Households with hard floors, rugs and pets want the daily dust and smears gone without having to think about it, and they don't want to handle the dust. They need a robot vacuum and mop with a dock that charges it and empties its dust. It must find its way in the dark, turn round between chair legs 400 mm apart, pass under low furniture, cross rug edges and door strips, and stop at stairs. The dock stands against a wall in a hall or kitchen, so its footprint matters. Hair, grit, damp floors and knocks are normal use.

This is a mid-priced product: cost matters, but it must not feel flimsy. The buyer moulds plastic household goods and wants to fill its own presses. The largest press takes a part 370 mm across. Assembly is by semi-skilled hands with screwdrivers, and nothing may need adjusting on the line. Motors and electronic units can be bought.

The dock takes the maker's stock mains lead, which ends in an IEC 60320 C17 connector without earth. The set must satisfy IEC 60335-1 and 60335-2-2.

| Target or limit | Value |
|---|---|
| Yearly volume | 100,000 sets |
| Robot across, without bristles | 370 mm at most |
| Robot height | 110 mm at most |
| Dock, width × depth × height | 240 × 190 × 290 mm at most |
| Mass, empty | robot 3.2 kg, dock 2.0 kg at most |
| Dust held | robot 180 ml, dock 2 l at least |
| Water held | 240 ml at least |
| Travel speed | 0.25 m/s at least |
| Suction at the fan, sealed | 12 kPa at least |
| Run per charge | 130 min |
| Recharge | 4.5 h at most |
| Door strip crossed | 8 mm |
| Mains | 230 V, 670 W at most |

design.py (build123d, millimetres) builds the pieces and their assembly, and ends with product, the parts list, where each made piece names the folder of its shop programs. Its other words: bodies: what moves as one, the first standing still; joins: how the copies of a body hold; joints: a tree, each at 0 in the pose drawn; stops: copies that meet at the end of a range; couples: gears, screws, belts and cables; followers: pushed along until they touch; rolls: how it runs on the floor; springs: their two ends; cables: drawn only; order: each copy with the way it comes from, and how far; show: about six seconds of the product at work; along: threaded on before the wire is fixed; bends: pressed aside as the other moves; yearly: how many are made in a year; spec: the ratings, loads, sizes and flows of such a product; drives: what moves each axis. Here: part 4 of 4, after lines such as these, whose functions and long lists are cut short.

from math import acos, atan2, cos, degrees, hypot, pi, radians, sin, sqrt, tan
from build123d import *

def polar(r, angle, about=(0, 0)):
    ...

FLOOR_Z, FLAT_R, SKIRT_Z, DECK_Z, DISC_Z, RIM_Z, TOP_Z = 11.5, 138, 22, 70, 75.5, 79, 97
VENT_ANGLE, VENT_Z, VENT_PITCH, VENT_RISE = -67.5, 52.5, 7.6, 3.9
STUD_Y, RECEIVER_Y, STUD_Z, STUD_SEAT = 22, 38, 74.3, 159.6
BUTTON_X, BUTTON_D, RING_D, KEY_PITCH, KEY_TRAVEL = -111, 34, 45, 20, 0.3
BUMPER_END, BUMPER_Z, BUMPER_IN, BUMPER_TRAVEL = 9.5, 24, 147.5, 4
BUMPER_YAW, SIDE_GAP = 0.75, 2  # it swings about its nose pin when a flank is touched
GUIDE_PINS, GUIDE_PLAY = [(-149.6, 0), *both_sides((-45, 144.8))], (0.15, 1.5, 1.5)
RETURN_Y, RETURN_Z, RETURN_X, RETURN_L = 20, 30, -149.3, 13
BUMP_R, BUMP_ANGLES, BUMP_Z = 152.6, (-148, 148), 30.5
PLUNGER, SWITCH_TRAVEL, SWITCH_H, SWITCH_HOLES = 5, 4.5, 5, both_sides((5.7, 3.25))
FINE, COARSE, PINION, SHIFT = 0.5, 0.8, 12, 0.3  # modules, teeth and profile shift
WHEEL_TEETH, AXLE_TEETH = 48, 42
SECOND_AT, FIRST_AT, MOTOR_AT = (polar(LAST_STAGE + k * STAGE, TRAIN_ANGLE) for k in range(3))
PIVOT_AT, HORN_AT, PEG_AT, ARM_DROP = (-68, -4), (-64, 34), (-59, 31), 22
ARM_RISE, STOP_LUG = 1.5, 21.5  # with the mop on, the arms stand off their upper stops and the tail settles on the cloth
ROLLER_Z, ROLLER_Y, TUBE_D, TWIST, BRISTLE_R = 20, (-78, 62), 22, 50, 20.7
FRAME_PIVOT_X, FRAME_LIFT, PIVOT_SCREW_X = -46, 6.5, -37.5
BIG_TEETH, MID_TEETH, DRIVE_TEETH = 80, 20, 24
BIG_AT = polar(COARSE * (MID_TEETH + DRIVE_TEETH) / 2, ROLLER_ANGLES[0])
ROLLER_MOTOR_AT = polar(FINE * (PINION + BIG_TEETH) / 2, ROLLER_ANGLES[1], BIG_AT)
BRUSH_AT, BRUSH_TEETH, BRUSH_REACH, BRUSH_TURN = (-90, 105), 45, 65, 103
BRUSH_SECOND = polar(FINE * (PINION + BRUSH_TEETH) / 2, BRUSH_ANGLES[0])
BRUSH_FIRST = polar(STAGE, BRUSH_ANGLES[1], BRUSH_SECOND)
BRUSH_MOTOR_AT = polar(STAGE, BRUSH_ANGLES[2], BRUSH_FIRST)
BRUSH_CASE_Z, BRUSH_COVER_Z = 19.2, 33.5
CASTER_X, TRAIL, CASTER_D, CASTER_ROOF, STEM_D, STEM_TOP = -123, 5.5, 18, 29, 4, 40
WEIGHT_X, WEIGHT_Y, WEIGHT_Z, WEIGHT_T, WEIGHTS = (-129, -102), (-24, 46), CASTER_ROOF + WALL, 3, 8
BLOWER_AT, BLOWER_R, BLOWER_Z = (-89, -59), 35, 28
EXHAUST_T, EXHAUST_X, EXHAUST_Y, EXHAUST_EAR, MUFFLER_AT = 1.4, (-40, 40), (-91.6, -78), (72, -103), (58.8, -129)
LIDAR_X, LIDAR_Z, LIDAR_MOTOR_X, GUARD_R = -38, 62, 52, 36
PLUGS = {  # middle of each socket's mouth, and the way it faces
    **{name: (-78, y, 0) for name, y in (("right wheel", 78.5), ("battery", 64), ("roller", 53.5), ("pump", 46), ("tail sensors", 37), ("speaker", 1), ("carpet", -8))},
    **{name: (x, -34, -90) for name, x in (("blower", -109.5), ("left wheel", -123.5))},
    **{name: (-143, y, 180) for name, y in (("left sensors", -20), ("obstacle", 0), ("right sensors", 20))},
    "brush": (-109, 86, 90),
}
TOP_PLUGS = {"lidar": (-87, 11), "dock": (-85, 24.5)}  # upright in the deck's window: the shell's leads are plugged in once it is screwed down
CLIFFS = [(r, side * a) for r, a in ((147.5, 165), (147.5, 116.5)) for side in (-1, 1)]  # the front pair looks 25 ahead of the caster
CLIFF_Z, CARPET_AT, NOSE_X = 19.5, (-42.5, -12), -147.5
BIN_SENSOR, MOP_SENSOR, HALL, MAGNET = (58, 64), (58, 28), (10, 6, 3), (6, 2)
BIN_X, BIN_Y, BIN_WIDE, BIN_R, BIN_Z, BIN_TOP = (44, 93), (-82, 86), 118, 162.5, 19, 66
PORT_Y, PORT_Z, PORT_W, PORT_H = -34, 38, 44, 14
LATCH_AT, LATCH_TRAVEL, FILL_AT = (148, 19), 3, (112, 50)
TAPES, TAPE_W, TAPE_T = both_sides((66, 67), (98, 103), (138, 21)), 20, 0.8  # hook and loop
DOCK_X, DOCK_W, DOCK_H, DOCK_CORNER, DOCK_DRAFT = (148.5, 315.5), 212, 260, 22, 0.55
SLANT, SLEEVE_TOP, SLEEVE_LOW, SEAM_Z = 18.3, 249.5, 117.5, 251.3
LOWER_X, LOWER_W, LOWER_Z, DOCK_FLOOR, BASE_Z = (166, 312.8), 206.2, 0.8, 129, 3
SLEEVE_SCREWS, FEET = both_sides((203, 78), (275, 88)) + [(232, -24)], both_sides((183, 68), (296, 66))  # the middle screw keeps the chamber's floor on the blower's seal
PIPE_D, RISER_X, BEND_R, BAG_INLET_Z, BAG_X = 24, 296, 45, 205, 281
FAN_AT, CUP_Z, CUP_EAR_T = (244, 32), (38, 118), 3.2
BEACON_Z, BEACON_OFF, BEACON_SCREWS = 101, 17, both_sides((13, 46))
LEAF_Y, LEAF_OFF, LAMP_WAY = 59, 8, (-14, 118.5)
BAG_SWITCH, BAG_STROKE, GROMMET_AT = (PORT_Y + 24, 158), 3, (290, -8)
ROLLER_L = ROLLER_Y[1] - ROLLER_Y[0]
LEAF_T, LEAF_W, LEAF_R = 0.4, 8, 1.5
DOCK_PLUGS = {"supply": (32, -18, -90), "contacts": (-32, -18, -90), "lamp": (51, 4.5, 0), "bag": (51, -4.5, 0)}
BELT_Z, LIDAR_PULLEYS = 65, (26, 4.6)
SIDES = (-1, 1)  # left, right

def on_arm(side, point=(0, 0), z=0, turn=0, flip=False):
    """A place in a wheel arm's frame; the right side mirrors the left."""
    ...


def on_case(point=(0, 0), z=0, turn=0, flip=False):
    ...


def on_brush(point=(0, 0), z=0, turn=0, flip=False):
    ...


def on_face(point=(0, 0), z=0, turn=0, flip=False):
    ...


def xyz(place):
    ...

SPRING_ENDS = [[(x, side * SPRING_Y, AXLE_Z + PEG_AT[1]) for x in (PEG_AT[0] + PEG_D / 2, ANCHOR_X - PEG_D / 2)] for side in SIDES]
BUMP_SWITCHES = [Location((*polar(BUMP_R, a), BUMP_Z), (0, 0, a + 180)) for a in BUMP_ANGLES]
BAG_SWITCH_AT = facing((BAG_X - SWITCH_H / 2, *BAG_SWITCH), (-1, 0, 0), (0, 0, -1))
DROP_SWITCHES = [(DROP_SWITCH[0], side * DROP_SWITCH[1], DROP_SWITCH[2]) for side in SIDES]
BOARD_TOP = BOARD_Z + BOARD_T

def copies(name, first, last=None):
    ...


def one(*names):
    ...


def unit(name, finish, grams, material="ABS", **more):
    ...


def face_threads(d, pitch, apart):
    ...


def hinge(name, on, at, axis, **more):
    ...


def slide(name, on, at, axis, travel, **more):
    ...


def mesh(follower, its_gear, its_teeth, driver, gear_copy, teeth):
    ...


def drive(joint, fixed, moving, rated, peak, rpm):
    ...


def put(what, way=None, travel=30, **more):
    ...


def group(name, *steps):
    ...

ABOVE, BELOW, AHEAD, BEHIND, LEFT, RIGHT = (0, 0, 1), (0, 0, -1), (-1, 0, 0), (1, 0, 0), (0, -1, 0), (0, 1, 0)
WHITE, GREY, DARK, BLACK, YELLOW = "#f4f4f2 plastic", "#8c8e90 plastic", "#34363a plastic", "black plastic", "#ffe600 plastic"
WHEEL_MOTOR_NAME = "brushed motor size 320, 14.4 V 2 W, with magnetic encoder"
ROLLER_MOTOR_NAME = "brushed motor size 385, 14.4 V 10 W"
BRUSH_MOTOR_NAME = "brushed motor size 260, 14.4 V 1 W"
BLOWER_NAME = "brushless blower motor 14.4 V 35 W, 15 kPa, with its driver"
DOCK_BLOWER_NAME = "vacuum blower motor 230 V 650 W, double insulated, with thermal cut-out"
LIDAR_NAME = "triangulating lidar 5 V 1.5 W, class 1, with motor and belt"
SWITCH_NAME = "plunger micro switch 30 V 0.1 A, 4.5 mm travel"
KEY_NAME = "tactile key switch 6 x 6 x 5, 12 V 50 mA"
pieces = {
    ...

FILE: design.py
    "Wheel motor rotor": unit(WHEEL_MOTOR_NAME, "steel", 18, "steel C45"),
    "Roller motor": unit(ROLLER_MOTOR_NAME, "zinc steel", 46, "steel DC01", threads=face_threads(2.5, 0.45, 16)),
    "Roller motor rotor": unit(ROLLER_MOTOR_NAME, "steel", 28, "steel C45"),
    "Brush motor": unit(BRUSH_MOTOR_NAME, "zinc steel", 16, "steel DC01", threads=face_threads(2, 0.4, 12)),
    "Brush motor rotor": unit(BRUSH_MOTOR_NAME, "steel", 9, "steel C45"),
    "Blower": unit(BLOWER_NAME, BLACK, 125, "PBT-GF30"),
    "Blower impeller": unit(BLOWER_NAME, GREY, 30, "PBT-GF30"),
    "Dock blower": unit(DOCK_BLOWER_NAME, "zinc steel", 450, "steel DC01"),
    "Dock blower impeller": unit(DOCK_BLOWER_NAME, "aluminium", 230, "aluminium 5052-H32"),
    "Lidar base": unit(LIDAR_NAME, BLACK, 105),
    "Lidar rotor": unit(LIDAR_NAME, BLACK, 55),
    "Lidar motor rotor": unit(LIDAR_NAME, "white plastic", 9),
    "Lidar belt": unit(LIDAR_NAME, "black rubber", 0.5, "rubber"),
    **{name: unit(SWITCH_NAME, BLACK, 0.7) for name in ("Bumper switch", "Wheel switch", "Bag switch")},
    **{name: unit(SWITCH_NAME, "red plastic", 0.1) for name in ("Bumper switch plunger", "Wheel switch plunger", "Bag switch plunger")},
    "Key switch": unit(KEY_NAME, BLACK, 0.2),
    "Key switch plunger": unit(KEY_NAME, BLACK, 0.05),
    "Battery": unit("lithium-ion battery pack 14.4 V 2.6 Ah, with protection, thermistor and blade socket", "blue plastic", 205, "PVC"),
    "Battery plug": unit("snap-in blade plug, 3 poles, 7 A", BLACK, 1.5, "PA6 V0"),
    "Drop sensor": unit("infrared drop sensor 3.3 V", BLACK, 2, "PC"),
    "Carpet sensor": unit("ultrasonic carpet sensor 5 V", DARK, 4),
    "Obstacle sensor": unit("infrared obstacle sensor 3.3 V", BLACK, 7, "PC"),
    "Dock receiver": unit("infrared receiver 3 mm, 3.3 V", BLACK, 0.2, "PC"),
    "Hall switch": unit("potted Hall switch 3.3 V, self-adhesive", BLACK, 0.5, "PC"),
    "Magnet": unit("neodymium disc magnet 6 x 2", "nickel", 0.4, "steel C45"),
    "Stud socket": unit("crimp socket contact for a 1.6 mm pin, 5 A", "nickel", 0.1, "phosphor bronze"),
    "Grommet": unit("sealing grommet for an 8 mm hole and two leads", "black rubber", 0.5, "silicone"),
    **{name: unit("hook and loop fastener 20 x 20", "white fabric", 0.2, "fabric") for name in ("Hook tape", "Loop tape")},
    "Speaker": unit("boxed speaker 8 ohm 1 W", BLACK, 14),
    "Water pump": unit("diaphragm water pump 5 V 1 W", "white plastic", 18),
    "Water probe": unit("barbed elbow with tank probe, for hose 1.5 x 3", "white plastic", 0.4, "acetal (POM)"),
    "Nozzle elbow": unit("barbed drip elbow for hose 1.5 x 3", "white plastic", 0.2, "acetal (POM)"),
    "Nozzle tee": unit("barbed drip tee for hose 1.5 x 3", "white plastic", 0.3, "acetal (POM)"),
    "Water valve": unit("self-sealing cross-slit grommet valve for a 7 mm hole", "dark grey rubber", 0.3, "silicone"),
    "Filter": unit("pleated EPA filter 89 x 94 x 8 in its frame, with pre-filter mesh and pull tab", "white paper", 22),
    "Dust bag": unit("fleece filter bag 2.5 l with collar", "white fabric", 35, "fabric"),
    "Power supply": unit("enclosed power supply 230 V to 20 V 1 A, class II, with fuse and blower relay", BLACK, 85, "PC V0"),
    "Mains inlet": unit("mains inlet IEC 60320 C18, 250 V 10 A, snap-in", BLACK, 9, "PA6 V0"),
    "Bristle strip": unit("nylon bristle strip 140 x 9 with T foot", "#ffe600 fabric", 2, "felt"),
    "Bristle tuft": unit("nylon bristle tuft 3 x 45", "#6e7072 fabric", 0.3, "felt"),
}

DOCK_COPIES = one("Dock lower shell", "Dock base", "Dock sleeve", "Dock rim", "Lamp lens", "Lamp", "Dock face", "Dock board", "Contact keeper", "Mouth seal", "Left tube half", "Right tube half")
DOCK_COPIES += one("Bag elbow", "Motor filter", "Dock blower", "Upper blower ring", "Lower blower ring", "Blower cup", "Power supply", "Mains inlet") + ["Badge-2"]
DOCK_COPIES += one("Beacon baffle", "Bag holder", "Bag switch", "Grommet") + copies("Bag switch screw", 2)
for name, count in (("Dock base screw", 4), ("Dock foot", 4), ("Sleeve screw", len(SLEEVE_SCREWS)), ("Dock board screw", 4), ("Dock contact", 2), ("Contact screw", 2), ("Cup screw", 3), ("Exhaust foam", 2), ("Supply screw", 2)):
    DOCK_COPIES += copies(name, count)

bodies = {
    "chassis": one("Chassis"),
    "caster": one("Caster fork", "Caster stem", "Caster pin"),
    "caster wheel": one("Caster wheel"),
    "roller frame": one("Roller frame", "Roller guard", "Guard lip", "Roller gear case", "Roller gear cover", "Roller motor", "Roller gear pin", "Roller end cap")
    + copies("Gear case screw", 2) + copies("Roller cover screw", 3) + copies("Motor screw", 5, 6) + one("Roller bush"),
    "roller": one("Roller drive gear", "Roller tube", "Roller blades", "Drive plug", "Idle plug", "Roller pin") + copies("Bristle strip", 2),
    "roller gear": one("Roller gear"),
    "roller motor": ["Roller motor rotor-1", "Motor pinion-3"],
    "side brush": one("Brush shaft gear", "Side brush", "Side brush screw") + copies("Bristle tuft", 3),
    "brush second gear": ["First gear-4"],
    "brush first gear": ["First gear-3"],
    "brush motor": ["Brush motor rotor-1", "Motor pinion-4"],
    "lidar": one("Lidar rotor"),
    "lidar motor": one("Lidar motor rotor"),
    "blower": one("Blower impeller"),
    "bumper": one("Bumper", "Nose window", "Bumper strip") + copies("Strip screw", 6),
    "button": one("Button cap") + copies("Key switch plunger", 2),
    "container": one("Container", "Container lid", "Filter door", "Door gasket", "Filter", "Filter seal", "Latch spring", "Fill plug", "Water valve", "Magnet") + copies("Flap", 2),
    "latch": one("Latch"),
    "dock": DOCK_COPIES,
    "dock lid": one("Dock lid", "Lid grip", "Lid gasket"),
    "bag": one("Dust bag"),
    "bag switch": one("Bag switch plunger"),
    "dock blower": one("Dock blower impeller"),
}

joins = [
    *[[a, b, "weld"] for a, b in (one("Nose window", "Bumper"), one("Button ring", "Top disc"), one("Duct lid", "Air duct"), one("Exhaust lid", "Exhaust duct"), one("Container lid", "Container"))],
    *[[a, b, "weld"] for a, b in (one("Dock rim", "Dock sleeve"), one("Lid grip", "Dock lid"), one("Left tube half", "Right tube half"), one("Dock face", "Dock lower shell"))],
    *[[a, b, "snap"] for a, b in (one("Top disc", "Upper shell"), one("Roller guard", "Roller frame"), one("Mop plate", "Chassis"))],
    *[[copy, "Chassis-1", "press"] for copy in copies("Drop sensor", 4) + one("Carpet sensor", "Obstacle sensor", "Speaker", "Water pump", "Water probe", "Nozzle elbow", "Nozzle tee")],
    *[[copy, "Upper shell-1", "glue"] for copy in copies("Charge stud", 2) + copies("Dock receiver", 2)],
    *[[copy, "Container-1", "snap"] for copy in copies("Flap", 2) + one("Water valve")],
    [*one("Fill plug", "Container lid"), "press"], [*one("Door gasket", "Container lid"), "snap"], [*one("Door gasket", "Filter door"), "press"],  # plug and door pull out by hand
    *[[copy, "Caster fork-1", "press"] for copy in one("Caster stem", "Caster pin")],
    *[[copy, "Roller tube-1", "glue"] for copy in one("Drive plug", "Idle plug")],
    *[[copy, "Roller gear case-1", "press"] for copy in one("Roller bush", "Roller gear pin")],
    *[[copy, "Brush gear case-1", "press"] for copy in copies("Gear pin", 5, 6)],
    *[[copy, "Side brush-1", "glue"] for copy in copies("Bristle tuft", 3)],
    [*one("Roller tube", "Roller blades"), "glue"], [*one("Muffler foam", "Exhaust duct"), "glue"],
    *[[f"Stud socket-{n}", f"Charge stud-{n}", "press"] for n in (1, 2)],
    *[[copy, "Chassis-1", "glue"] for copy in copies("Hall switch", 2)], ["Magnet-1", "Container-1", "glue"], ["Magnet-2", "Mop plate-1", "glue"],
    *[[copy, "Dock base-1", "glue"] for copy in copies("Dock foot", 4)],
    *[[copy, "Dock lower shell-1", "glue"] for copy in copies("Exhaust foam", 2)],
    *[[copy, "Main board-1", "solder"] for copy in copies("Key switch", 2)],
    ["Motor pinion-3", "Roller motor rotor-1", "press"], ["Motor pinion-4", "Brush motor rotor-1", "press"],
    [*one("Roller pin", "Idle plug"), "press"], [*one("Throat sleeve", "Inlet frame"), "press"], [*one("Guard lip", "Roller guard"), "press"],
    [*one("Inlet gasket", "Inlet frame"), "glue"], *[[copy, "Battery cover-1", "glue"] for copy in copies("Battery pad", 2)],
    [*one("Duct gasket", "Air duct"), "glue"], [*one("Blower gasket", "Blower"), "glue"], [*one("Filter seal", "Filter"), "glue"],
    *[[copy, "Mop plate-1", "glue"] for copy in copies("Hook tape", len(TAPES))], *[[copy, "Mop cloth-1", "sew"] for copy in copies("Loop tape", len(TAPES))],
    ["Badge-1", "Lidar guard-1", "glue"], ["Badge-2", "Dock sleeve-1", "glue"],
    [*one("Lamp lens", "Dock sleeve"), "press"], [*one("Lamp", "Lamp lens"), "glue"], [*one("Lid gasket", "Dock lid"), "press"],
    [*one("Mouth seal", "Dock lower shell"), "press"], *[[copy, "Dock sleeve-1", "glue"] for copy in one("Bag elbow", "Left tube half", "Right tube half")],
    [*one("Bag holder", "Bag elbow"), "glue"], [*one("Grommet", "Dock sleeve"), "snap"],
    [*one("Mains inlet", "Dock lower shell"), "snap"], [*one("Battery plug", "Chassis"), "snap"], [*one("Motor filter", "Dock sleeve"), "rests"],
]

UPRIGHT = ABOVE
joints = [
    hinge("caster", "chassis", (CASTER_X, 0, CASTER_ROOF), UPRIGHT),
    hinge("caster wheel", "caster", (CASTER_X + TRAIL, 0, CASTER_D / 2), LEFT),
    hinge("roller frame", "chassis", (FRAME_PIVOT_X, 0, ROLLER_Z), LEFT, range=[0, FRAME_LIFT]),
    *[hinge(name, "roller frame", xyz(on_case(p)), LEFT) for name, p in (("roller", (0, 0)), ("roller gear", BIG_AT), ("roller motor", ROLLER_MOTOR_AT))],
    *[hinge(name, "chassis", xyz(on_brush(p, BRUSH_CASE_Z)), UPRIGHT) for name, p in (("side brush", (0, 0)), ("brush second gear", BRUSH_SECOND), ("brush first gear", BRUSH_FIRST), ("brush motor", BRUSH_MOTOR_AT))],
    hinge("lidar", "chassis", (LIDAR_X, 0, BELT_Z), UPRIGHT),
    hinge("lidar motor", "chassis", (LIDAR_X + LIDAR_MOTOR_X, 0, BELT_Z), UPRIGHT),
    hinge("blower", "chassis", (*BLOWER_AT, BLOWER_Z), UPRIGHT),
    {"name": "bumper", "type": "turn-slide", "on": "chassis", "moves": "bumper", "at": [*GUIDE_PINS[0], DECK_Z], "axis": list(BEHIND), "about": list(UPRIGHT),
     "range": {"slide": [0, BUMPER_TRAVEL], "turn": [-BUMPER_YAW, BUMPER_YAW]}, "after": {"bumper.slide": BUMPER_TRAVEL / 2}},
    slide("button", "chassis", (BUTTON_X, 0, DISC_Z), BELOW, KEY_TRAVEL),  # the cap lies on both keys and rocks to press one
    slide("container", "chassis", (BIN_X[1], 0, BIN_Z), BEHIND, 130, comes_out=True, after={"dock": 300, "latch": LATCH_TRAVEL}),
    slide("latch", "container", (*LATCH_AT, 57.5), BELOW, LATCH_TRAVEL),
    slide("dock", "chassis", (LOWER_X[0], 0, 0), BEHIND, 300, loose=True),  # the dock stands on the floor and the robot drives away from it
    slide("dock lid", "dock", (sum(DOCK_X) / 2, 0, SEAM_Z), ABOVE, 200, loose=True),
    slide("bag", "dock", (BAG_X, PORT_Y, BAG_INLET_Z), ABOVE, 115, comes_out=True, holds_by="hand", after={"dock lid": 200}),
    {**slide("bag switch", "dock", xyz(BAG_SWITCH_AT), BELOW, SWITCH_TRAVEL), "range": [-BAG_STROKE, SWITCH_TRAVEL - BAG_STROKE]},
    hinge("dock blower", "dock", (*FAN_AT, CUP_Z[1]), UPRIGHT),
]
stops = [
    {"joint": "roller frame", "at": 0, "between": one("Roller frame", "Chassis")},
    {"joint": "roller frame", "at": FRAME_LIFT, "between": one("Roller frame", "Air duct")},
    *[{"joint": "bumper.slide", "at": end, "between": one("Bumper", "Upper shell")} for end in (0, BUMPER_TRAVEL)],
    {"joint": "container", "at": 0, "between": one("Container", "Chassis")},
    {"joint": "bag", "at": 0, "between": one("Dust bag", "Bag holder")},
    {"joint": "latch", "at": 0, "between": one("Latch", "Container lid")},
    {"joint": "latch", "at": LATCH_TRAVEL, "between": one("Latch", "Container")},
]
couples = [
    mesh("roller gear", "Roller gear-1", MID_TEETH, "roller", "Roller drive gear-1", DRIVE_TEETH),
    mesh("roller motor", "Motor pinion-3", PINION, "roller gear", "Roller gear-1", BIG_TEETH),
    mesh("brush second gear", "First gear-4", PINION, "side brush", "Brush shaft gear-1", BRUSH_TEETH),
    mesh("brush first gear", "First gear-3", PINION, "brush second gear", "First gear-4", WHEEL_TEETH),
    mesh("brush motor", "Motor pinion-4", PINION, "brush first gear", "First gear-3", WHEEL_TEETH),
    {"follows": "lidar motor", "drive": "lidar", "between": one("Lidar motor rotor", "Lidar rotor"), "belt": "Lidar belt-1"},
]
drives = [
    drive("roller", *one("Roller motor", "Roller motor rotor"), 0.05, 0.1, 1200),
    drive("side brush", *one("Brush motor", "Brush motor rotor"), 0.02, 0.04, 150),
    drive("lidar", *one("Lidar base", "Lidar motor rotor"), 0.003, 0.008, 300),
    drive("blower", *one("Blower", "Blower impeller"), 0.005, 0.006, 50000),
    drive("dock blower", *one("Dock blower", "Dock blower impeller"), 0.1, 0.2, 40000),
]
springs = [{"copy": "Latch spring-1", "from": ["container", [*LATCH_AT, 25]], "to": ["latch", [*LATCH_AT, 57.5]]}]
followers, wheel_modules = [{"joint": "bag switch", "between": one("Bag switch plunger", "Dust bag"), "toward": -1}], []

for n, (side, hand) in enumerate(zip(SIDES, ("left", "right")), 1):
    arm, wheel, outward, inward = f"{hand} arm", f"{hand} wheel", (0, side, 0), (0, -side, 0)
    case, cover, housing = one(*[f"{hand.title()} {part}" for part in ("wheel arm", "arm cover", "wheel housing")])
    own = lambda name, each=1: copies(name, each * (n - 1) + 1, each * n)
    (motor, rotor, small_gear, gear_1, gear_2, gear_3) = (f"{name}-{n}" for name in ("Wheel motor", "Wheel motor rotor", "Motor pinion", "First gear", "Second gear", "Axle gear"))
    bodies |= {
        arm: [case, cover, motor, *own("Arm screw", 4), *own("Motor screw", 2), *own("Gear pin", 2), *own("Bush"), *own("Push-on washer")],
        wheel: [gear_3, *own("Wheel hub"), *own("Tyre"), *own("Wheel screw")],
        f"{hand} second gear": [gear_2], f"{hand} first gear": [gear_1], f"{hand} motor": [rotor, small_gear],
        f"{hand} wheel switch": own("Wheel switch plunger"), f"{hand} bumper switch": own("Bumper switch plunger"),
    }
    joins += [[copy, case, "press"] for copy in own("Gear pin", 2) + own("Bush") + own("Push-on washer")]
    joins += [[small_gear, rotor, "press"], [f"Pivot pin-{n}", housing, "press"], [f"Tyre-{n}", f"Wheel hub-{n}", "overmould"]]
    joints += [hinge(arm, "chassis", xyz(on_arm(side, PIVOT_AT)), RIGHT, range=[-ARM_RISE, ARM_DROP], lifted=True)]
    joints += [hinge(f"{hand} {name}", arm, xyz(on_arm(side, p)), LEFT) for name, p in (("wheel", (0, 0)), ("second gear", SECOND_AT), ("first gear", FIRST_AT), ("motor", MOTOR_AT))]
    joints += [slide(f"{hand} wheel switch", "chassis", DROP_SWITCHES[n - 1], BEHIND, SWITCH_TRAVEL), slide(f"{hand} bumper switch", "chassis", xyz(BUMP_SWITCHES[n - 1]), (*polar(-1, BUMP_ANGLES[n - 1]), 0), SWITCH_TRAVEL)]
    stops += [{"joint": arm, "at": end, "between": [case, housing]} for end in (-ARM_RISE, ARM_DROP)]
    couples += [mesh(f"{hand} second gear", gear_2, PINION, wheel, gear_3, AXLE_TEETH), mesh(f"{hand} first gear", gear_1, PINION, f"{hand} second gear", gear_2, WHEEL_TEETH),
                mesh(f"{hand} motor", small_gear, PINION, f"{hand} first gear", gear_1, WHEEL_TEETH)]
    drives += [drive(wheel, motor, rotor, 0.15, 0.45, 85)]
    followers += [{"joint": f"{hand} wheel switch", "between": [f"Wheel switch plunger-{n}", case], "toward": -1},
                  {"joint": f"{hand} bumper switch", "between": [f"Bumper switch plunger-{n}", "Bumper strip-1"], "toward": -1}]
    springs += [{"copy": f"Wheel spring-{n}", "from": [arm, list(SPRING_ENDS[n - 1][0])], "to": ["chassis", list(SPRING_ENDS[n - 1][1])]},
                {"copy": f"Bumper spring-{n}", "from": ["bumper", [RETURN_X, side * RETURN_Y, RETURN_Z]], "to": ["chassis", [RETURN_X + RETURN_L, side * RETURN_Y, RETURN_Z]]}]
    wheel_modules += [
        group(wheel, put(own("Wheel hub")), put(own("Tyre"), in_place="poured")),  # the tyre is moulded over the hub
        group(arm, put(case), put(own("Bush") + own("Gear pin", 2), outward), put([motor, rotor], inward, 40), put([small_gear, *own("Motor screw", 2)], outward),
              put(gear_1, outward), put(gear_2, outward), put(gear_3, outward, 40), put(cover, outward), put(own("Arm screw", 4), outward),
              put(f"@{wheel}", inward, 40), put(own("Wheel screw"), inward)),
        group(f"{hand} module", put(housing), put(own("Wheel switch") + own("Wheel switch plunger"), BELOW, 50), put(own("Wheel switch screw", 2), BELOW, 50),
              put(f"@{arm}", BELOW, 60), put(own("Pivot pin"), outward, 50), put(own("Wheel spring"), outward), put(own("Push-on washer"), outward)),
    ]

order = [
    *wheel_modules,
    group("roller gears", put("Roller gear case-1"), put(one("Roller bush", "Roller gear pin"), RIGHT), put(one("Roller motor", "Roller motor rotor"), LEFT),
          put(["Motor pinion-3", *copies("Motor screw", 5, 6)], RIGHT), put("Roller drive gear-1", RIGHT)),
    group("roller", put("Roller tube-1"), put("Roller blades-1", LEFT, 150), put(copies("Bristle strip", 2), RIGHT, 145, lead=360 * ROLLER_L / TWIST, at=[0, 0, ROLLER_Z]),
          put("Drive plug-1", RIGHT), put("Idle plug-1", LEFT), put("Roller pin-1", LEFT), put("Roller end cap-1", LEFT)),
    group("guard", put("Roller guard-1"), put("Guard lip-1", BELOW)),
    group("roller module", put("Roller frame-1"), put("@roller", BELOW, 50), put("@roller gears", RIGHT, 50), put(copies("Gear case screw", 2), RIGHT),
          put("Roller gear-1", RIGHT), put("Roller gear cover-1", RIGHT), put(copies("Roller cover screw", 3), RIGHT), put("Throat sleeve-1", BEHIND),
          put("Inlet frame-1", BEHIND), put("Inlet gasket-1", BEHIND)),
    group("brush motor", put("Brush gear cover-1"), put(one("Brush motor", "Brush motor rotor"), ABOVE), put(["Motor pinion-4", *copies("Brush motor screw", 2)], BELOW)),
    group("brush drive", put("Brush gear case-1"), put(copies("Gear pin", 5, 6), ABOVE), put("Brush shaft gear-1", ABOVE, 40), put("First gear-4", ABOVE), put("First gear-3", ABOVE),
          put("@brush motor", ABOVE), put(copies("Brush cover screw", 2), ABOVE)),
    group("side brush", put("Side brush-1"), put(copies("Bristle tuft", 3), BELOW)),
    group("caster", put("Caster fork-1"), put("Caster wheel-1", BELOW), put("Caster pin-1", RIGHT, 35)),
    group("board", put("Main board-1"), put(["Key switch-1", "Key switch plunger-1"], ABOVE), put(["Key switch-2", "Key switch plunger-2"], ABOVE)),
    group("door", put("Filter door-1"), put("Door gasket-1", BELOW)),
    group("container", put("Container-1"), put("Flap-1", path=[[6, 0, 0], [0, 0, 50]]), put("Flap-2", BEHIND, 40), put("Water valve-1", AHEAD), put("Magnet-1", BELOW),
          put("Latch spring-1", ABOVE, 50), put("Latch-1", ABOVE, 40), put("Container lid-1", ABOVE), put(one("Filter", "Fill plug"), ABOVE), put("Filter seal-1", ABOVE), put("@door", ABOVE)),
    group("shell", put("Upper shell-1"), put(one("Lidar base", "Lidar rotor", "Lidar motor rotor", "Lidar belt"), BELOW, 80), put(copies("Lidar screw", 4), BELOW),
          put("Lidar guard-1", ABOVE), put(copies("Guard screw", 3) + ["Badge-1"], ABOVE), put(copies("Charge stud", 2), BEHIND),
          put(copies("Stud socket", 2) + copies("Dock receiver", 2), path=[[-12, 0, 0], [0, 0, 20]])),

    group("exhaust", put("Exhaust duct-1"), put("Muffler foam-1", ABOVE, 40), put("Exhaust lid-1", ABOVE)),
    group("blower", put(one("Blower", "Blower impeller")), put("@exhaust", BEHIND)),
    group("bumper", put("Bumper-1"), put("Nose window-1", BEHIND)),
    group("top", put("Top disc-1"), put("Button ring-1", BELOW)),
    group("battery cover", put("Battery cover-1"), put(copies("Battery pad", 2), ABOVE)),
    group("mop", put("Mop plate-1"), put("Magnet-2", ABOVE), *[put([f"Hook tape-{n}", f"Loop tape-{n}"], BELOW) for n in range(1, len(TAPES) + 1)], put("Mop cloth-1", BELOW)),
    group("face", put("Dock face-1"), put("Beacon baffle-1", BEHIND), put("Dock board-1", BEHIND), put(copies("Dock board screw", 4) + copies("Dock contact", 2), BEHIND),
          put("Contact keeper-1", BEHIND), put(copies("Contact screw", 2), BEHIND)),
    group("tube", put("Left tube half-1"), put("Right tube half-1", RIGHT)),
    group("dock blower", put("Blower cup-1"), put("Lower blower ring-1", ABOVE, 90), put(one("Dock blower", "Dock blower impeller"), ABOVE, 90), put("Upper blower ring-1", ABOVE)),
    group("bag holder", put("Bag holder-1"), put(one("Bag switch", "Bag switch plunger"), AHEAD), put(copies("Bag switch screw", 2), AHEAD), put("Bag elbow-1", BEHIND)),
    group("sleeve", put("Dock sleeve-1"), put("Lamp lens-1", BEHIND), put("Lamp-1", BEHIND), put("Badge-2", AHEAD), put("Grommet-1", ABOVE, 120),
          put("@bag holder", ABOVE, 120), put("Dock rim-1", ABOVE, 80)),
    group("dock base", put("Dock base-1"), put(copies("Dock foot", 4), BELOW), put("Power supply-1", ABOVE), put(copies("Supply screw", 2), ABOVE)),
    group("dock lid", put("Dock lid-1"), put("Lid grip-1", ABOVE), put("Lid gasket-1", BELOW)),
    group("dock", put("Dock lower shell-1"), put("@face", path=[[6, 0, 0], [0, 0, -130]]), put("@sleeve", ABOVE, 80), put(copies("Sleeve screw", len(SLEEVE_SCREWS)), BELOW, 130),
          put("@dock blower", BELOW, 130), put(copies("Cup screw", 3), BELOW, 130), put("@tube", BELOW, 140), put("Mouth seal-1", AHEAD),
          put("Exhaust foam-1", path=[[0, 3, 0], [0, 0, -80]]), put("Exhaust foam-2", path=[[0, -3, 0], [0, 0, -80]]), put("Mains inlet-1", BEHIND),
          put("@dock base", BELOW, 70), put(copies("Dock base screw", 4), BELOW, 70), put("Motor filter-1", ABOVE, 130), put("Dust bag-1", ABOVE, 120), put("@dock lid", ABOVE)),
    put("Chassis-1"),
    put(copies("Drop sensor", 4) + one("Carpet sensor", "Obstacle sensor", "Speaker", "Water pump", "Water probe"), ABOVE, 60),
    put(one("Nozzle elbow", "Nozzle tee") + copies("Hall switch", 2), ABOVE, 60), put("Battery plug-1", BELOW, 60),
    put("@caster", BELOW), put("Caster stem-1", ABOVE, 45),
    put(["Bumper switch-1", "Bumper switch plunger-1"], ABOVE, 40), put(["Bumper switch-2", "Bumper switch plunger-2"], ABOVE, 40),
    put(copies("Bumper switch screw", 4) + copies("Bumper spring", 2), ABOVE, 45),
    put("@roller module", ABOVE, 70), put(copies("Pivot cap", 2), ABOVE, 50), put(copies("Pivot cap screw", 2), ABOVE, 50),
    put("@brush drive", ABOVE, 60), put(copies("Brush case screw", 2), ABOVE, 50),
    put("@left module", ABOVE, 70), put("@right module", ABOVE, 70), put(copies("Housing screw", 6), ABOVE, 60),
    put("@blower", ABOVE, 60), put(copies("Blower screw", 3) + one("Blower gasket", "Exhaust screw"), ABOVE, 50),
    put("Air duct-1", ABOVE), put(copies("Duct screw", 2) + ["Duct lid-1"], ABOVE), put("Duct gasket-1", BEHIND), put("Duct post screw-1", BELOW, 50),
    *[put(copy, ABOVE, 40) for copy in copies("Counterweight", WEIGHTS)], put(copies("Counterweight screw", 2), ABOVE, 50),
    put("@board", ABOVE), put(copies("Board screw", 4), ABOVE),
    put("@container", BEHIND, 130),
    put("@shell", ABOVE, 70), put(copies("Shell screw", 8), BELOW, 60),
    put("@bumper", ABOVE, 70), put("Bumper strip-1", BELOW), put(copies("Strip screw", 6), BELOW),
    put("Button cap-1", ABOVE), put("@top", ABOVE, 40),
    put("Battery-1", BELOW, 60), put("@battery cover", BELOW), put(copies("Battery cover screw", 2), BELOW),
    put("@guard", BELOW), put("@side brush", BELOW), put("Side brush screw-1", BELOW), put("@mop", BELOW),
    put("@dock", BEHIND, 40),
]


def plug(name, aside=0, deep=0):
    x, y, way = PLUGS[name]
    return (*polar(aside, way + 90, polar(-deep, way, (x, y))), BOARD_TOP + 2.4), (*polar(1, way), 0)


def top_plug(name, aside=0):
    x, y = TOP_PLUGS[name]
    return (x, y + aside, BOARD_TOP + 7.3), ABOVE


def dock_plug(name, aside=0):
    x, y, way = DOCK_PLUGS[name]
    across, up = polar(aside, way + 90, (x, y))
    return xyz(on_face((-across, BEACON_Z + up), BEACON_OFF - 2.4)), (0, *polar(1, 180 - way))


def leads(d, colours, start, through, end, on="chassis", to=None):
    """Leads side by side, or one hose, from (place, direction) through some points to (place, direction)."""
    points, colours = [Vector(p) for p in (start[0], *through, end[0])], colours.split()
    steps = [b - a for a, b in zip(points, points[1:])]
    ways = [way.normalized() for way in (Vector(start[1]), *[u.normalized() * v.length + v.normalized() * u.length for u, v in zip(steps, steps[1:])], Vector(end[1]))]
    across = [Vector(RIGHT) if abs(ways[0].Z) > 0.5 else Vector(ABOVE).cross(ways[0])]
    for a, b in zip(ways, ways[1:]):
        across.append(across[-1] - (a + b) * (across[-1].dot(b) / (1 + a.dot(b))))
    carriers, rounded = [on] * len(steps) + [to or on], lambda vector: [round(v, 3) for v in vector]
    return [{"d": d, "finish": colour if colour == "clear" else f"{colour} plastic",
             "through": [[body, rounded(p + side * d * (k - (len(colours) - 1) / 2)), rounded(way)] for body, p, way, side in zip(carriers, points, ways, across)]}
            for k, colour in enumerate(colours)]


# Rails. Battery 14.4 V, 4 A at full suction, through the board's 5 A fuse and main switch: wheel bridges (DRV8871, limited to 1.4 A each), roller switch (2 A) and brush
# switch (0.3 A), each with a shunt, blower (its own driver, 2.4 A, speed by PWM). Step-down 5 V 2 A, from the battery or the dock: lidar and its motor, pump, carpet sensor,
# amplifier. Regulator 3.3 V 0.8 A: controller, gyro, wheel encoders, drop and obstacle sensors, dock receivers, Hall switches, and the pull-ups of the bumper, wheel and key
# switches. Dock studs 20 V 1 A: the charger (BQ24650, 16.8 V 0.8 A). Each has the socket of its name in PLUGS or TOP_PLUGS; the wheel switches share the wheels' plugs and
# halt all drives when the robot is lifted. There are no brakes.
# Dock: mains 230 V through the supply's fuse and relay to the blower (3 A, 15 s), the relay's signal through the bag switch; 20 V 1 A to the dock board, and from its
# switch to the contacts.
cables = [
    *leads(1.6, "red white black", plug("battery", deep=1.5), [(-66, 60.5, 63), (-63, 48, 58.5)], ((-74.2, 41, 55.3), AHEAD)),  # battery
    *leads(1.2, "red black", plug("left wheel", 4), [(-115, -66, 63), (-98, -84, 60), (-68, -83, 57), (-53, -85, 55)], ((-47.5, -96, 55.8), LEFT), to="left arm"),  # left wheel motor
    *leads(0.8, "red black yellow", plug("left wheel"), [(-119, -67, 61), (-98, -87, 58.5), (-68, -86, 54), (-52, -85, 53)], ((-46, -96, 53.5), LEFT), to="left arm"),  # left encoder
    *leads(0.8, "blue blue", plug("left wheel", -4), [(-123, -68, 63), (-98, -89, 62), (-60, -82, 61), (-43, -90, 63)], ((-42, -105, 64.5), LEFT)),  # left wheel switch
    *leads(1.2, "red black", plug("right wheel", 4), [(-64, 82, 62), (-51, 85, 57)], ((-47.5, 96, 55.8), RIGHT), to="right arm"),  # right wheel motor
    *leads(0.8, "red black yellow", plug("right wheel"), [(-62, 78, 61), (-48, 83, 55)], ((-46, 96, 53.5), RIGHT), to="right arm"),  # right encoder
    *leads(0.8, "blue blue", plug("right wheel", -4), [(-64, 74.5, 65), (-47, 76, 61), (-41, 88, 62)], ((-42, 105, 64.5), RIGHT)),  # right wheel switch
    *leads(1.4, "red black yellow", plug("blower", deep=1.5), [(-119, -46, 61), (-128, -45, 46), (-127, -48, 30.5), (-118, -57, 24)], ((-108.4, -59, 24), BEHIND)),  # blower
    *leads(1, "red", plug("brush", 1), [(-110.5, 96.5, 60), (-118.5, 89.5, 54.5), (-117, 83, 58)], ((-112.7, 75.8, 58.3), LEFT)),  # brush motor, plus
    *leads(1, "black", plug("brush", -1), [(-106.5, 95, 62), (-101, 94, 56), (-99.5, 80, 57.5), (-103, 69.5, 59.5)], ((-105.4, 62, 58.3), LEFT)),  # brush motor, minus
    *leads(1.4, "red", plug("roller", 1), [(-60.5, 52, 63.5), (-53, 37, 55.5), (-48.5, 22.5, 50), (-38.5, 22, 48.5)], ((-35.5, 31.5, 48.4), RIGHT), to="roller frame"),  # roller motor, plus
    *leads(1.4, "black", plug("roller", -1), [(-62, 48, 63), (-54, 34, 52), (-50, 22, 35.5), (-38, 23, 30.5)], ((-35.5, 31.5, 26.7), RIGHT), to="roller frame"),  # roller motor, minus
    *leads(1, "red black", plug("pump"), [(-39.5, 54.5, 63), (12, 72, 60), (40, 88.5, 57), (68, 104, 50)], ((82, 108, 33), BELOW)),  # pump
    *leads(0.6, "red black yellow blue", top_plug("lidar"), [(-85, 11, 72.5), (-81.5, 11, 71), (-80.5, 11, 68.5), (-74, 11, 60)], ((-65.2, 10, 57.5), BEHIND)),  # lidar
    *leads(0.8, "red black yellow", plug("carpet"), [(-71, -12, 64.5), (-72, -18.5, 61.5), (-71.5, -24, 55.5), (-57, -24, 49.5), (-45, -15, 39)], ((-42.5, -12, 25), BELOW)),  # carpet sensor
    *leads(0.8, "red black", plug("speaker"), [(-72, -3, 65), (-73.5, -15.5, 60.5), (-70.5, -21, 56), (-55, -21, 50), (-42, -18.5, 45)], ((-39, -25, 44), LEFT)),  # speaker
    *leads(0.8, "blue blue", plug("left sensors", -2.2), [(-150, -20, 61.5), (-143, -30, 54), (-128, -48, 54), (-124.5, -63, 52), (-123, -75, 42)], ((*polar(BUMP_R - 7.8, BUMP_ANGLES[0]), BUMP_Z + SWITCH_H / 2), BELOW)),  # left bumper switch
    *leads(0.7, "red black yellow", plug("left sensors"), [(-148.5, -23, 59.5), (-143.5, -31.5, 47)], ((*polar(*CLIFFS[0]), CLIFF_Z + 5), BELOW)),  # left front drop sensor
    *leads(0.7, "red black yellow", plug("left sensors", 2.2), [(-147.5, -24, 57.5), (-139, -36, 52), (-126, -54, 52), (-122, -78, 45), (-112, -98, 35), (-97, -116, 32), (-79, -131, 32.5)], ((-71, -131.5, 24.5), BELOW)),  # left side drop sensor
    *leads(0.8, "blue blue", plug("right sensors", 2.2), [(-149, 23, 61.5), (-142, 32, 54), (-132, 47, 52), (-124.5, 58, 49), (-123, 75, 42)], ((*polar(BUMP_R - 7.8, BUMP_ANGLES[1]), BUMP_Z + SWITCH_H / 2), BELOW)),  # right bumper switch
    *leads(0.7, "red black yellow", plug("right sensors"), [(-148.5, 23, 59.5), (-143.5, 31.5, 47)], ((*polar(*CLIFFS[1]), CLIFF_Z + 5), BELOW)),  # right front drop sensor
    *leads(0.7, "red black yellow", plug("right sensors", -2.2), [(-148, 21.5, 58), (-139, 36, 50), (-125, 54, 46), (-123, 78, 42), (-113, 98, 38), (-92.5, 115, 38), (-78, 130.5, 33)], ((-71, 131.5, 24.5), BELOW)),  # right side drop sensor
    *leads(0.8, "red black yellow", plug("obstacle"), [(-149, 4, 64.5), (-149, 8, 61.5)], ((-147.5, 9, 56), BELOW)),  # obstacle sensor
    *leads(1, "red", top_plug("dock"), [(-84.5, 25, 72.5), (-75, 31.5, 74), (-72.5, 33, 73.5), (-53.5, 47, 74), (-37.5, 53.5, 73.5), (-14.5, 43, 73.5), (46.5, 14.5, 74), (120, 20.5, 74)], ((STUD_SEAT - 18, STUD_Y, STUD_Z), BEHIND)),  # right stud
    *leads(1, "black", top_plug("dock", -2), [(-84.5, 23, 72.5), (-74, 29.5, 74), (-69.5, 31, 73.5), (-52.5, 47, 73.5), (-38, 51.5, 73.5), (-14, 39.5, 74), (20.5, -2, 73.5), (61.5, -13, 74), (120, -20.5, 74)], ((STUD_SEAT - 18, -STUD_Y, STUD_Z), BEHIND)),  # left stud
    *leads(0.7, "red black yellow", top_plug("dock", 3), [(-76.5, 32, 74), (-69, 38, 73.5), (-54, 50.5, 73.5), (-37.5, 56, 74), (-15, 46, 74), (46, 17, 73.5), (137, 36, 74)], ((148.6, RECEIVER_Y, STUD_Z), BEHIND)),  # right receiver
    *leads(0.7, "red black yellow", top_plug("dock", -4), [(-75, 23.5, 74), (-66, 33, 73.5), (-51.5, 45, 74), (-38.5, 49, 74), (-15, 37, 74), (19, -5, 74), (60, -15.5, 74), (138, -36, 74)], ((148.6, -RECEIVER_Y, STUD_Z), BEHIND)),  # left receiver
    *leads(0.7, "red black yellow", plug("tail sensors", 1.2), [(-55, 40, 63), (10, 48, 60), (35, 50, 48), (40, 53.5, 26), (45.5, 60.5, 16)], ((BIN_SENSOR[0] - HALL[0] / 2, BIN_SENSOR[1], 15.5), BEHIND)),  # container's Hall switch
    *leads(0.7, "red black yellow", plug("tail sensors", -1.2), [(-55, 37.5, 64), (5, 38.5, 62), (30, 27, 54), (39, 26.5, 36), (43, 27.5, 18.5)], ((MOP_SENSOR[0] - HALL[0] / 2, MOP_SENSOR[1], 15.5), BEHIND)),  # mop's Hall switch
    *leads(3, "clear", ((38, 66, 27), RIGHT), [(35, 83, 37), (40, 90, 48.5), (51, 98, 52)], ((60, 104, 38), BELOW)),  # hose in
    *leads(3, "clear", ((60, 112, 38), ABOVE), [(63, 110, 48), (70.5, 104, 51.5), (78, 97.5, 44.5), (79.5, 96, 37.5), (79, 95, 26.5), (78, 90, 19), (78, 84, 16.5), (78.5, 76, 16.5)], ((78, 28, 16.4), LEFT)),  # hose out
    *leads(3, "clear", ((78, 16, 16.4), LEFT), [], ((78, -16, 16.4), LEFT)),  # hose across
    *leads(2.2, "brown blue", ((293.6, 20, 22), AHEAD), [(279.5, 10, 21), (284, -43, 18), (287, -61.5, 21.5)], ((274, -70, 26), AHEAD), on="dock"),  # mains
    *leads(2.2, "brown blue", ((250, -52, 22), RIGHT), [(250, -34, 18), (246, -8, 20), (239.5, 3.5, 29), (238.5, 6.5, 39.5)], ((244, 7, 53.8), ABOVE), on="dock"),  # dock blower
    *leads(1.4, "red black yellow", dock_plug("supply"), [(182.5, -35, 70), (186, -50, 55), (192, -65, 35)], ((206, -70, 27), BEHIND), on="dock"),  # dock supply
    *leads(1.2, "black", dock_plug("contacts", 1), [(182, 24, 72), (186, -10, 66), (188, -50, 68), (183, -63, 73)], (xyz(on_face((-LEAF_Y - 4.8, STUD_Z), LEAF_OFF + LEAF_T)), AHEAD), on="dock"),  # left contact
    *leads(1.2, "red", dock_plug("contacts", -1), [(182.5, 38, 74), (186, 54, 71), (182.5, 63, 73.5)], (xyz(on_face((LEAF_Y + 4.8, STUD_Z), LEAF_OFF + LEAF_T)), AHEAD), on="dock"),  # right contact
    *leads(0.8, "red black", dock_plug("lamp"), [(179.5, -58, 111), (176, -51, 120), (175, -27, 120), (171.5, -15, 118.5), (163.5, -13, 119.5)], ((161.5, 0, 124), (-0.6, 0.8, 0)), on="dock"),  # lamp
    *leads(0.8, "blue blue", dock_plug("bag"), [(188, -58, 98), (215, -44, 110), (270, -24, 115), (287, -11, 119), (*GROMMET_AT, 126), (*GROMMET_AT, 130), (*GROMMET_AT, 134.5), (282, -9.5, 142.5)],
           ((BAG_X - SWITCH_H / 2, BAG_SWITCH[0], BAG_SWITCH[1] - 8.4), ABOVE), on="dock"),  # bag switch
]

product = {
    "name": "Robot vacuum and mop with auto-empty dock",
    "yearly": 100000,
    "pieces": pieces,
    "bodies": bodies,
    "joins": joins,
    "joints": joints,
    "stops": stops,
    "couples": couples,
    "followers": followers,
    "springs": springs,
    "bends": [one("Throat sleeve", "Roller frame"),  # its inner bead is stretched over the throat and moves with it
              one("Mouth seal", "Container")],
    "drives": drives,
    "rolls": {"along": list(AHEAD), "wheels": [["left wheel", "Tyre-1"], ["right wheel", "Tyre-2"], ["caster wheel", "Caster wheel-1"]]},
    "cables": cables,
    "order": order,
    "show": [
        {"move": {"dock blower": 3600, "lidar": 720}, "seconds": 1, "steady": True},
        {"move": {"roll": 300, "dock": 300, "lidar": 2880, "side brush": 1440, "roller": 2880, "blower": 7200}, "seconds": 3, "steady": True},
        {"move": {"bumper.slide": BUMPER_TRAVEL, "lidar": 3240}, "seconds": 0.4},
        {"move": {"bumper.slide": 0, "roll": 0, "dock": 0, "lidar": 4680}, "seconds": 2},
    ],
    "spec": {
        "grams": 4600,  # robot 2800 g and dock 1800 g
        "size": [None, 330, DOCK_H], "run_hours": 2.17, "volts": 230, "watts": 670,
        "flows": [
            {"of": "air", "in": [90, -30, 61], "out": [MUFFLER_AT[0], MUFFLER_AT[1] + 6, VENT_Z], "bore": 8},  # from the filter through the blower to the foam at the vent
            {"of": "air", "in": [LOWER_X[0] + 6, PORT_Y, PORT_Z], "out": [BAG_X, PORT_Y, BAG_INLET_Z], "bore": 18},  # from the dock's mouth to the bag
        ],
    },
}
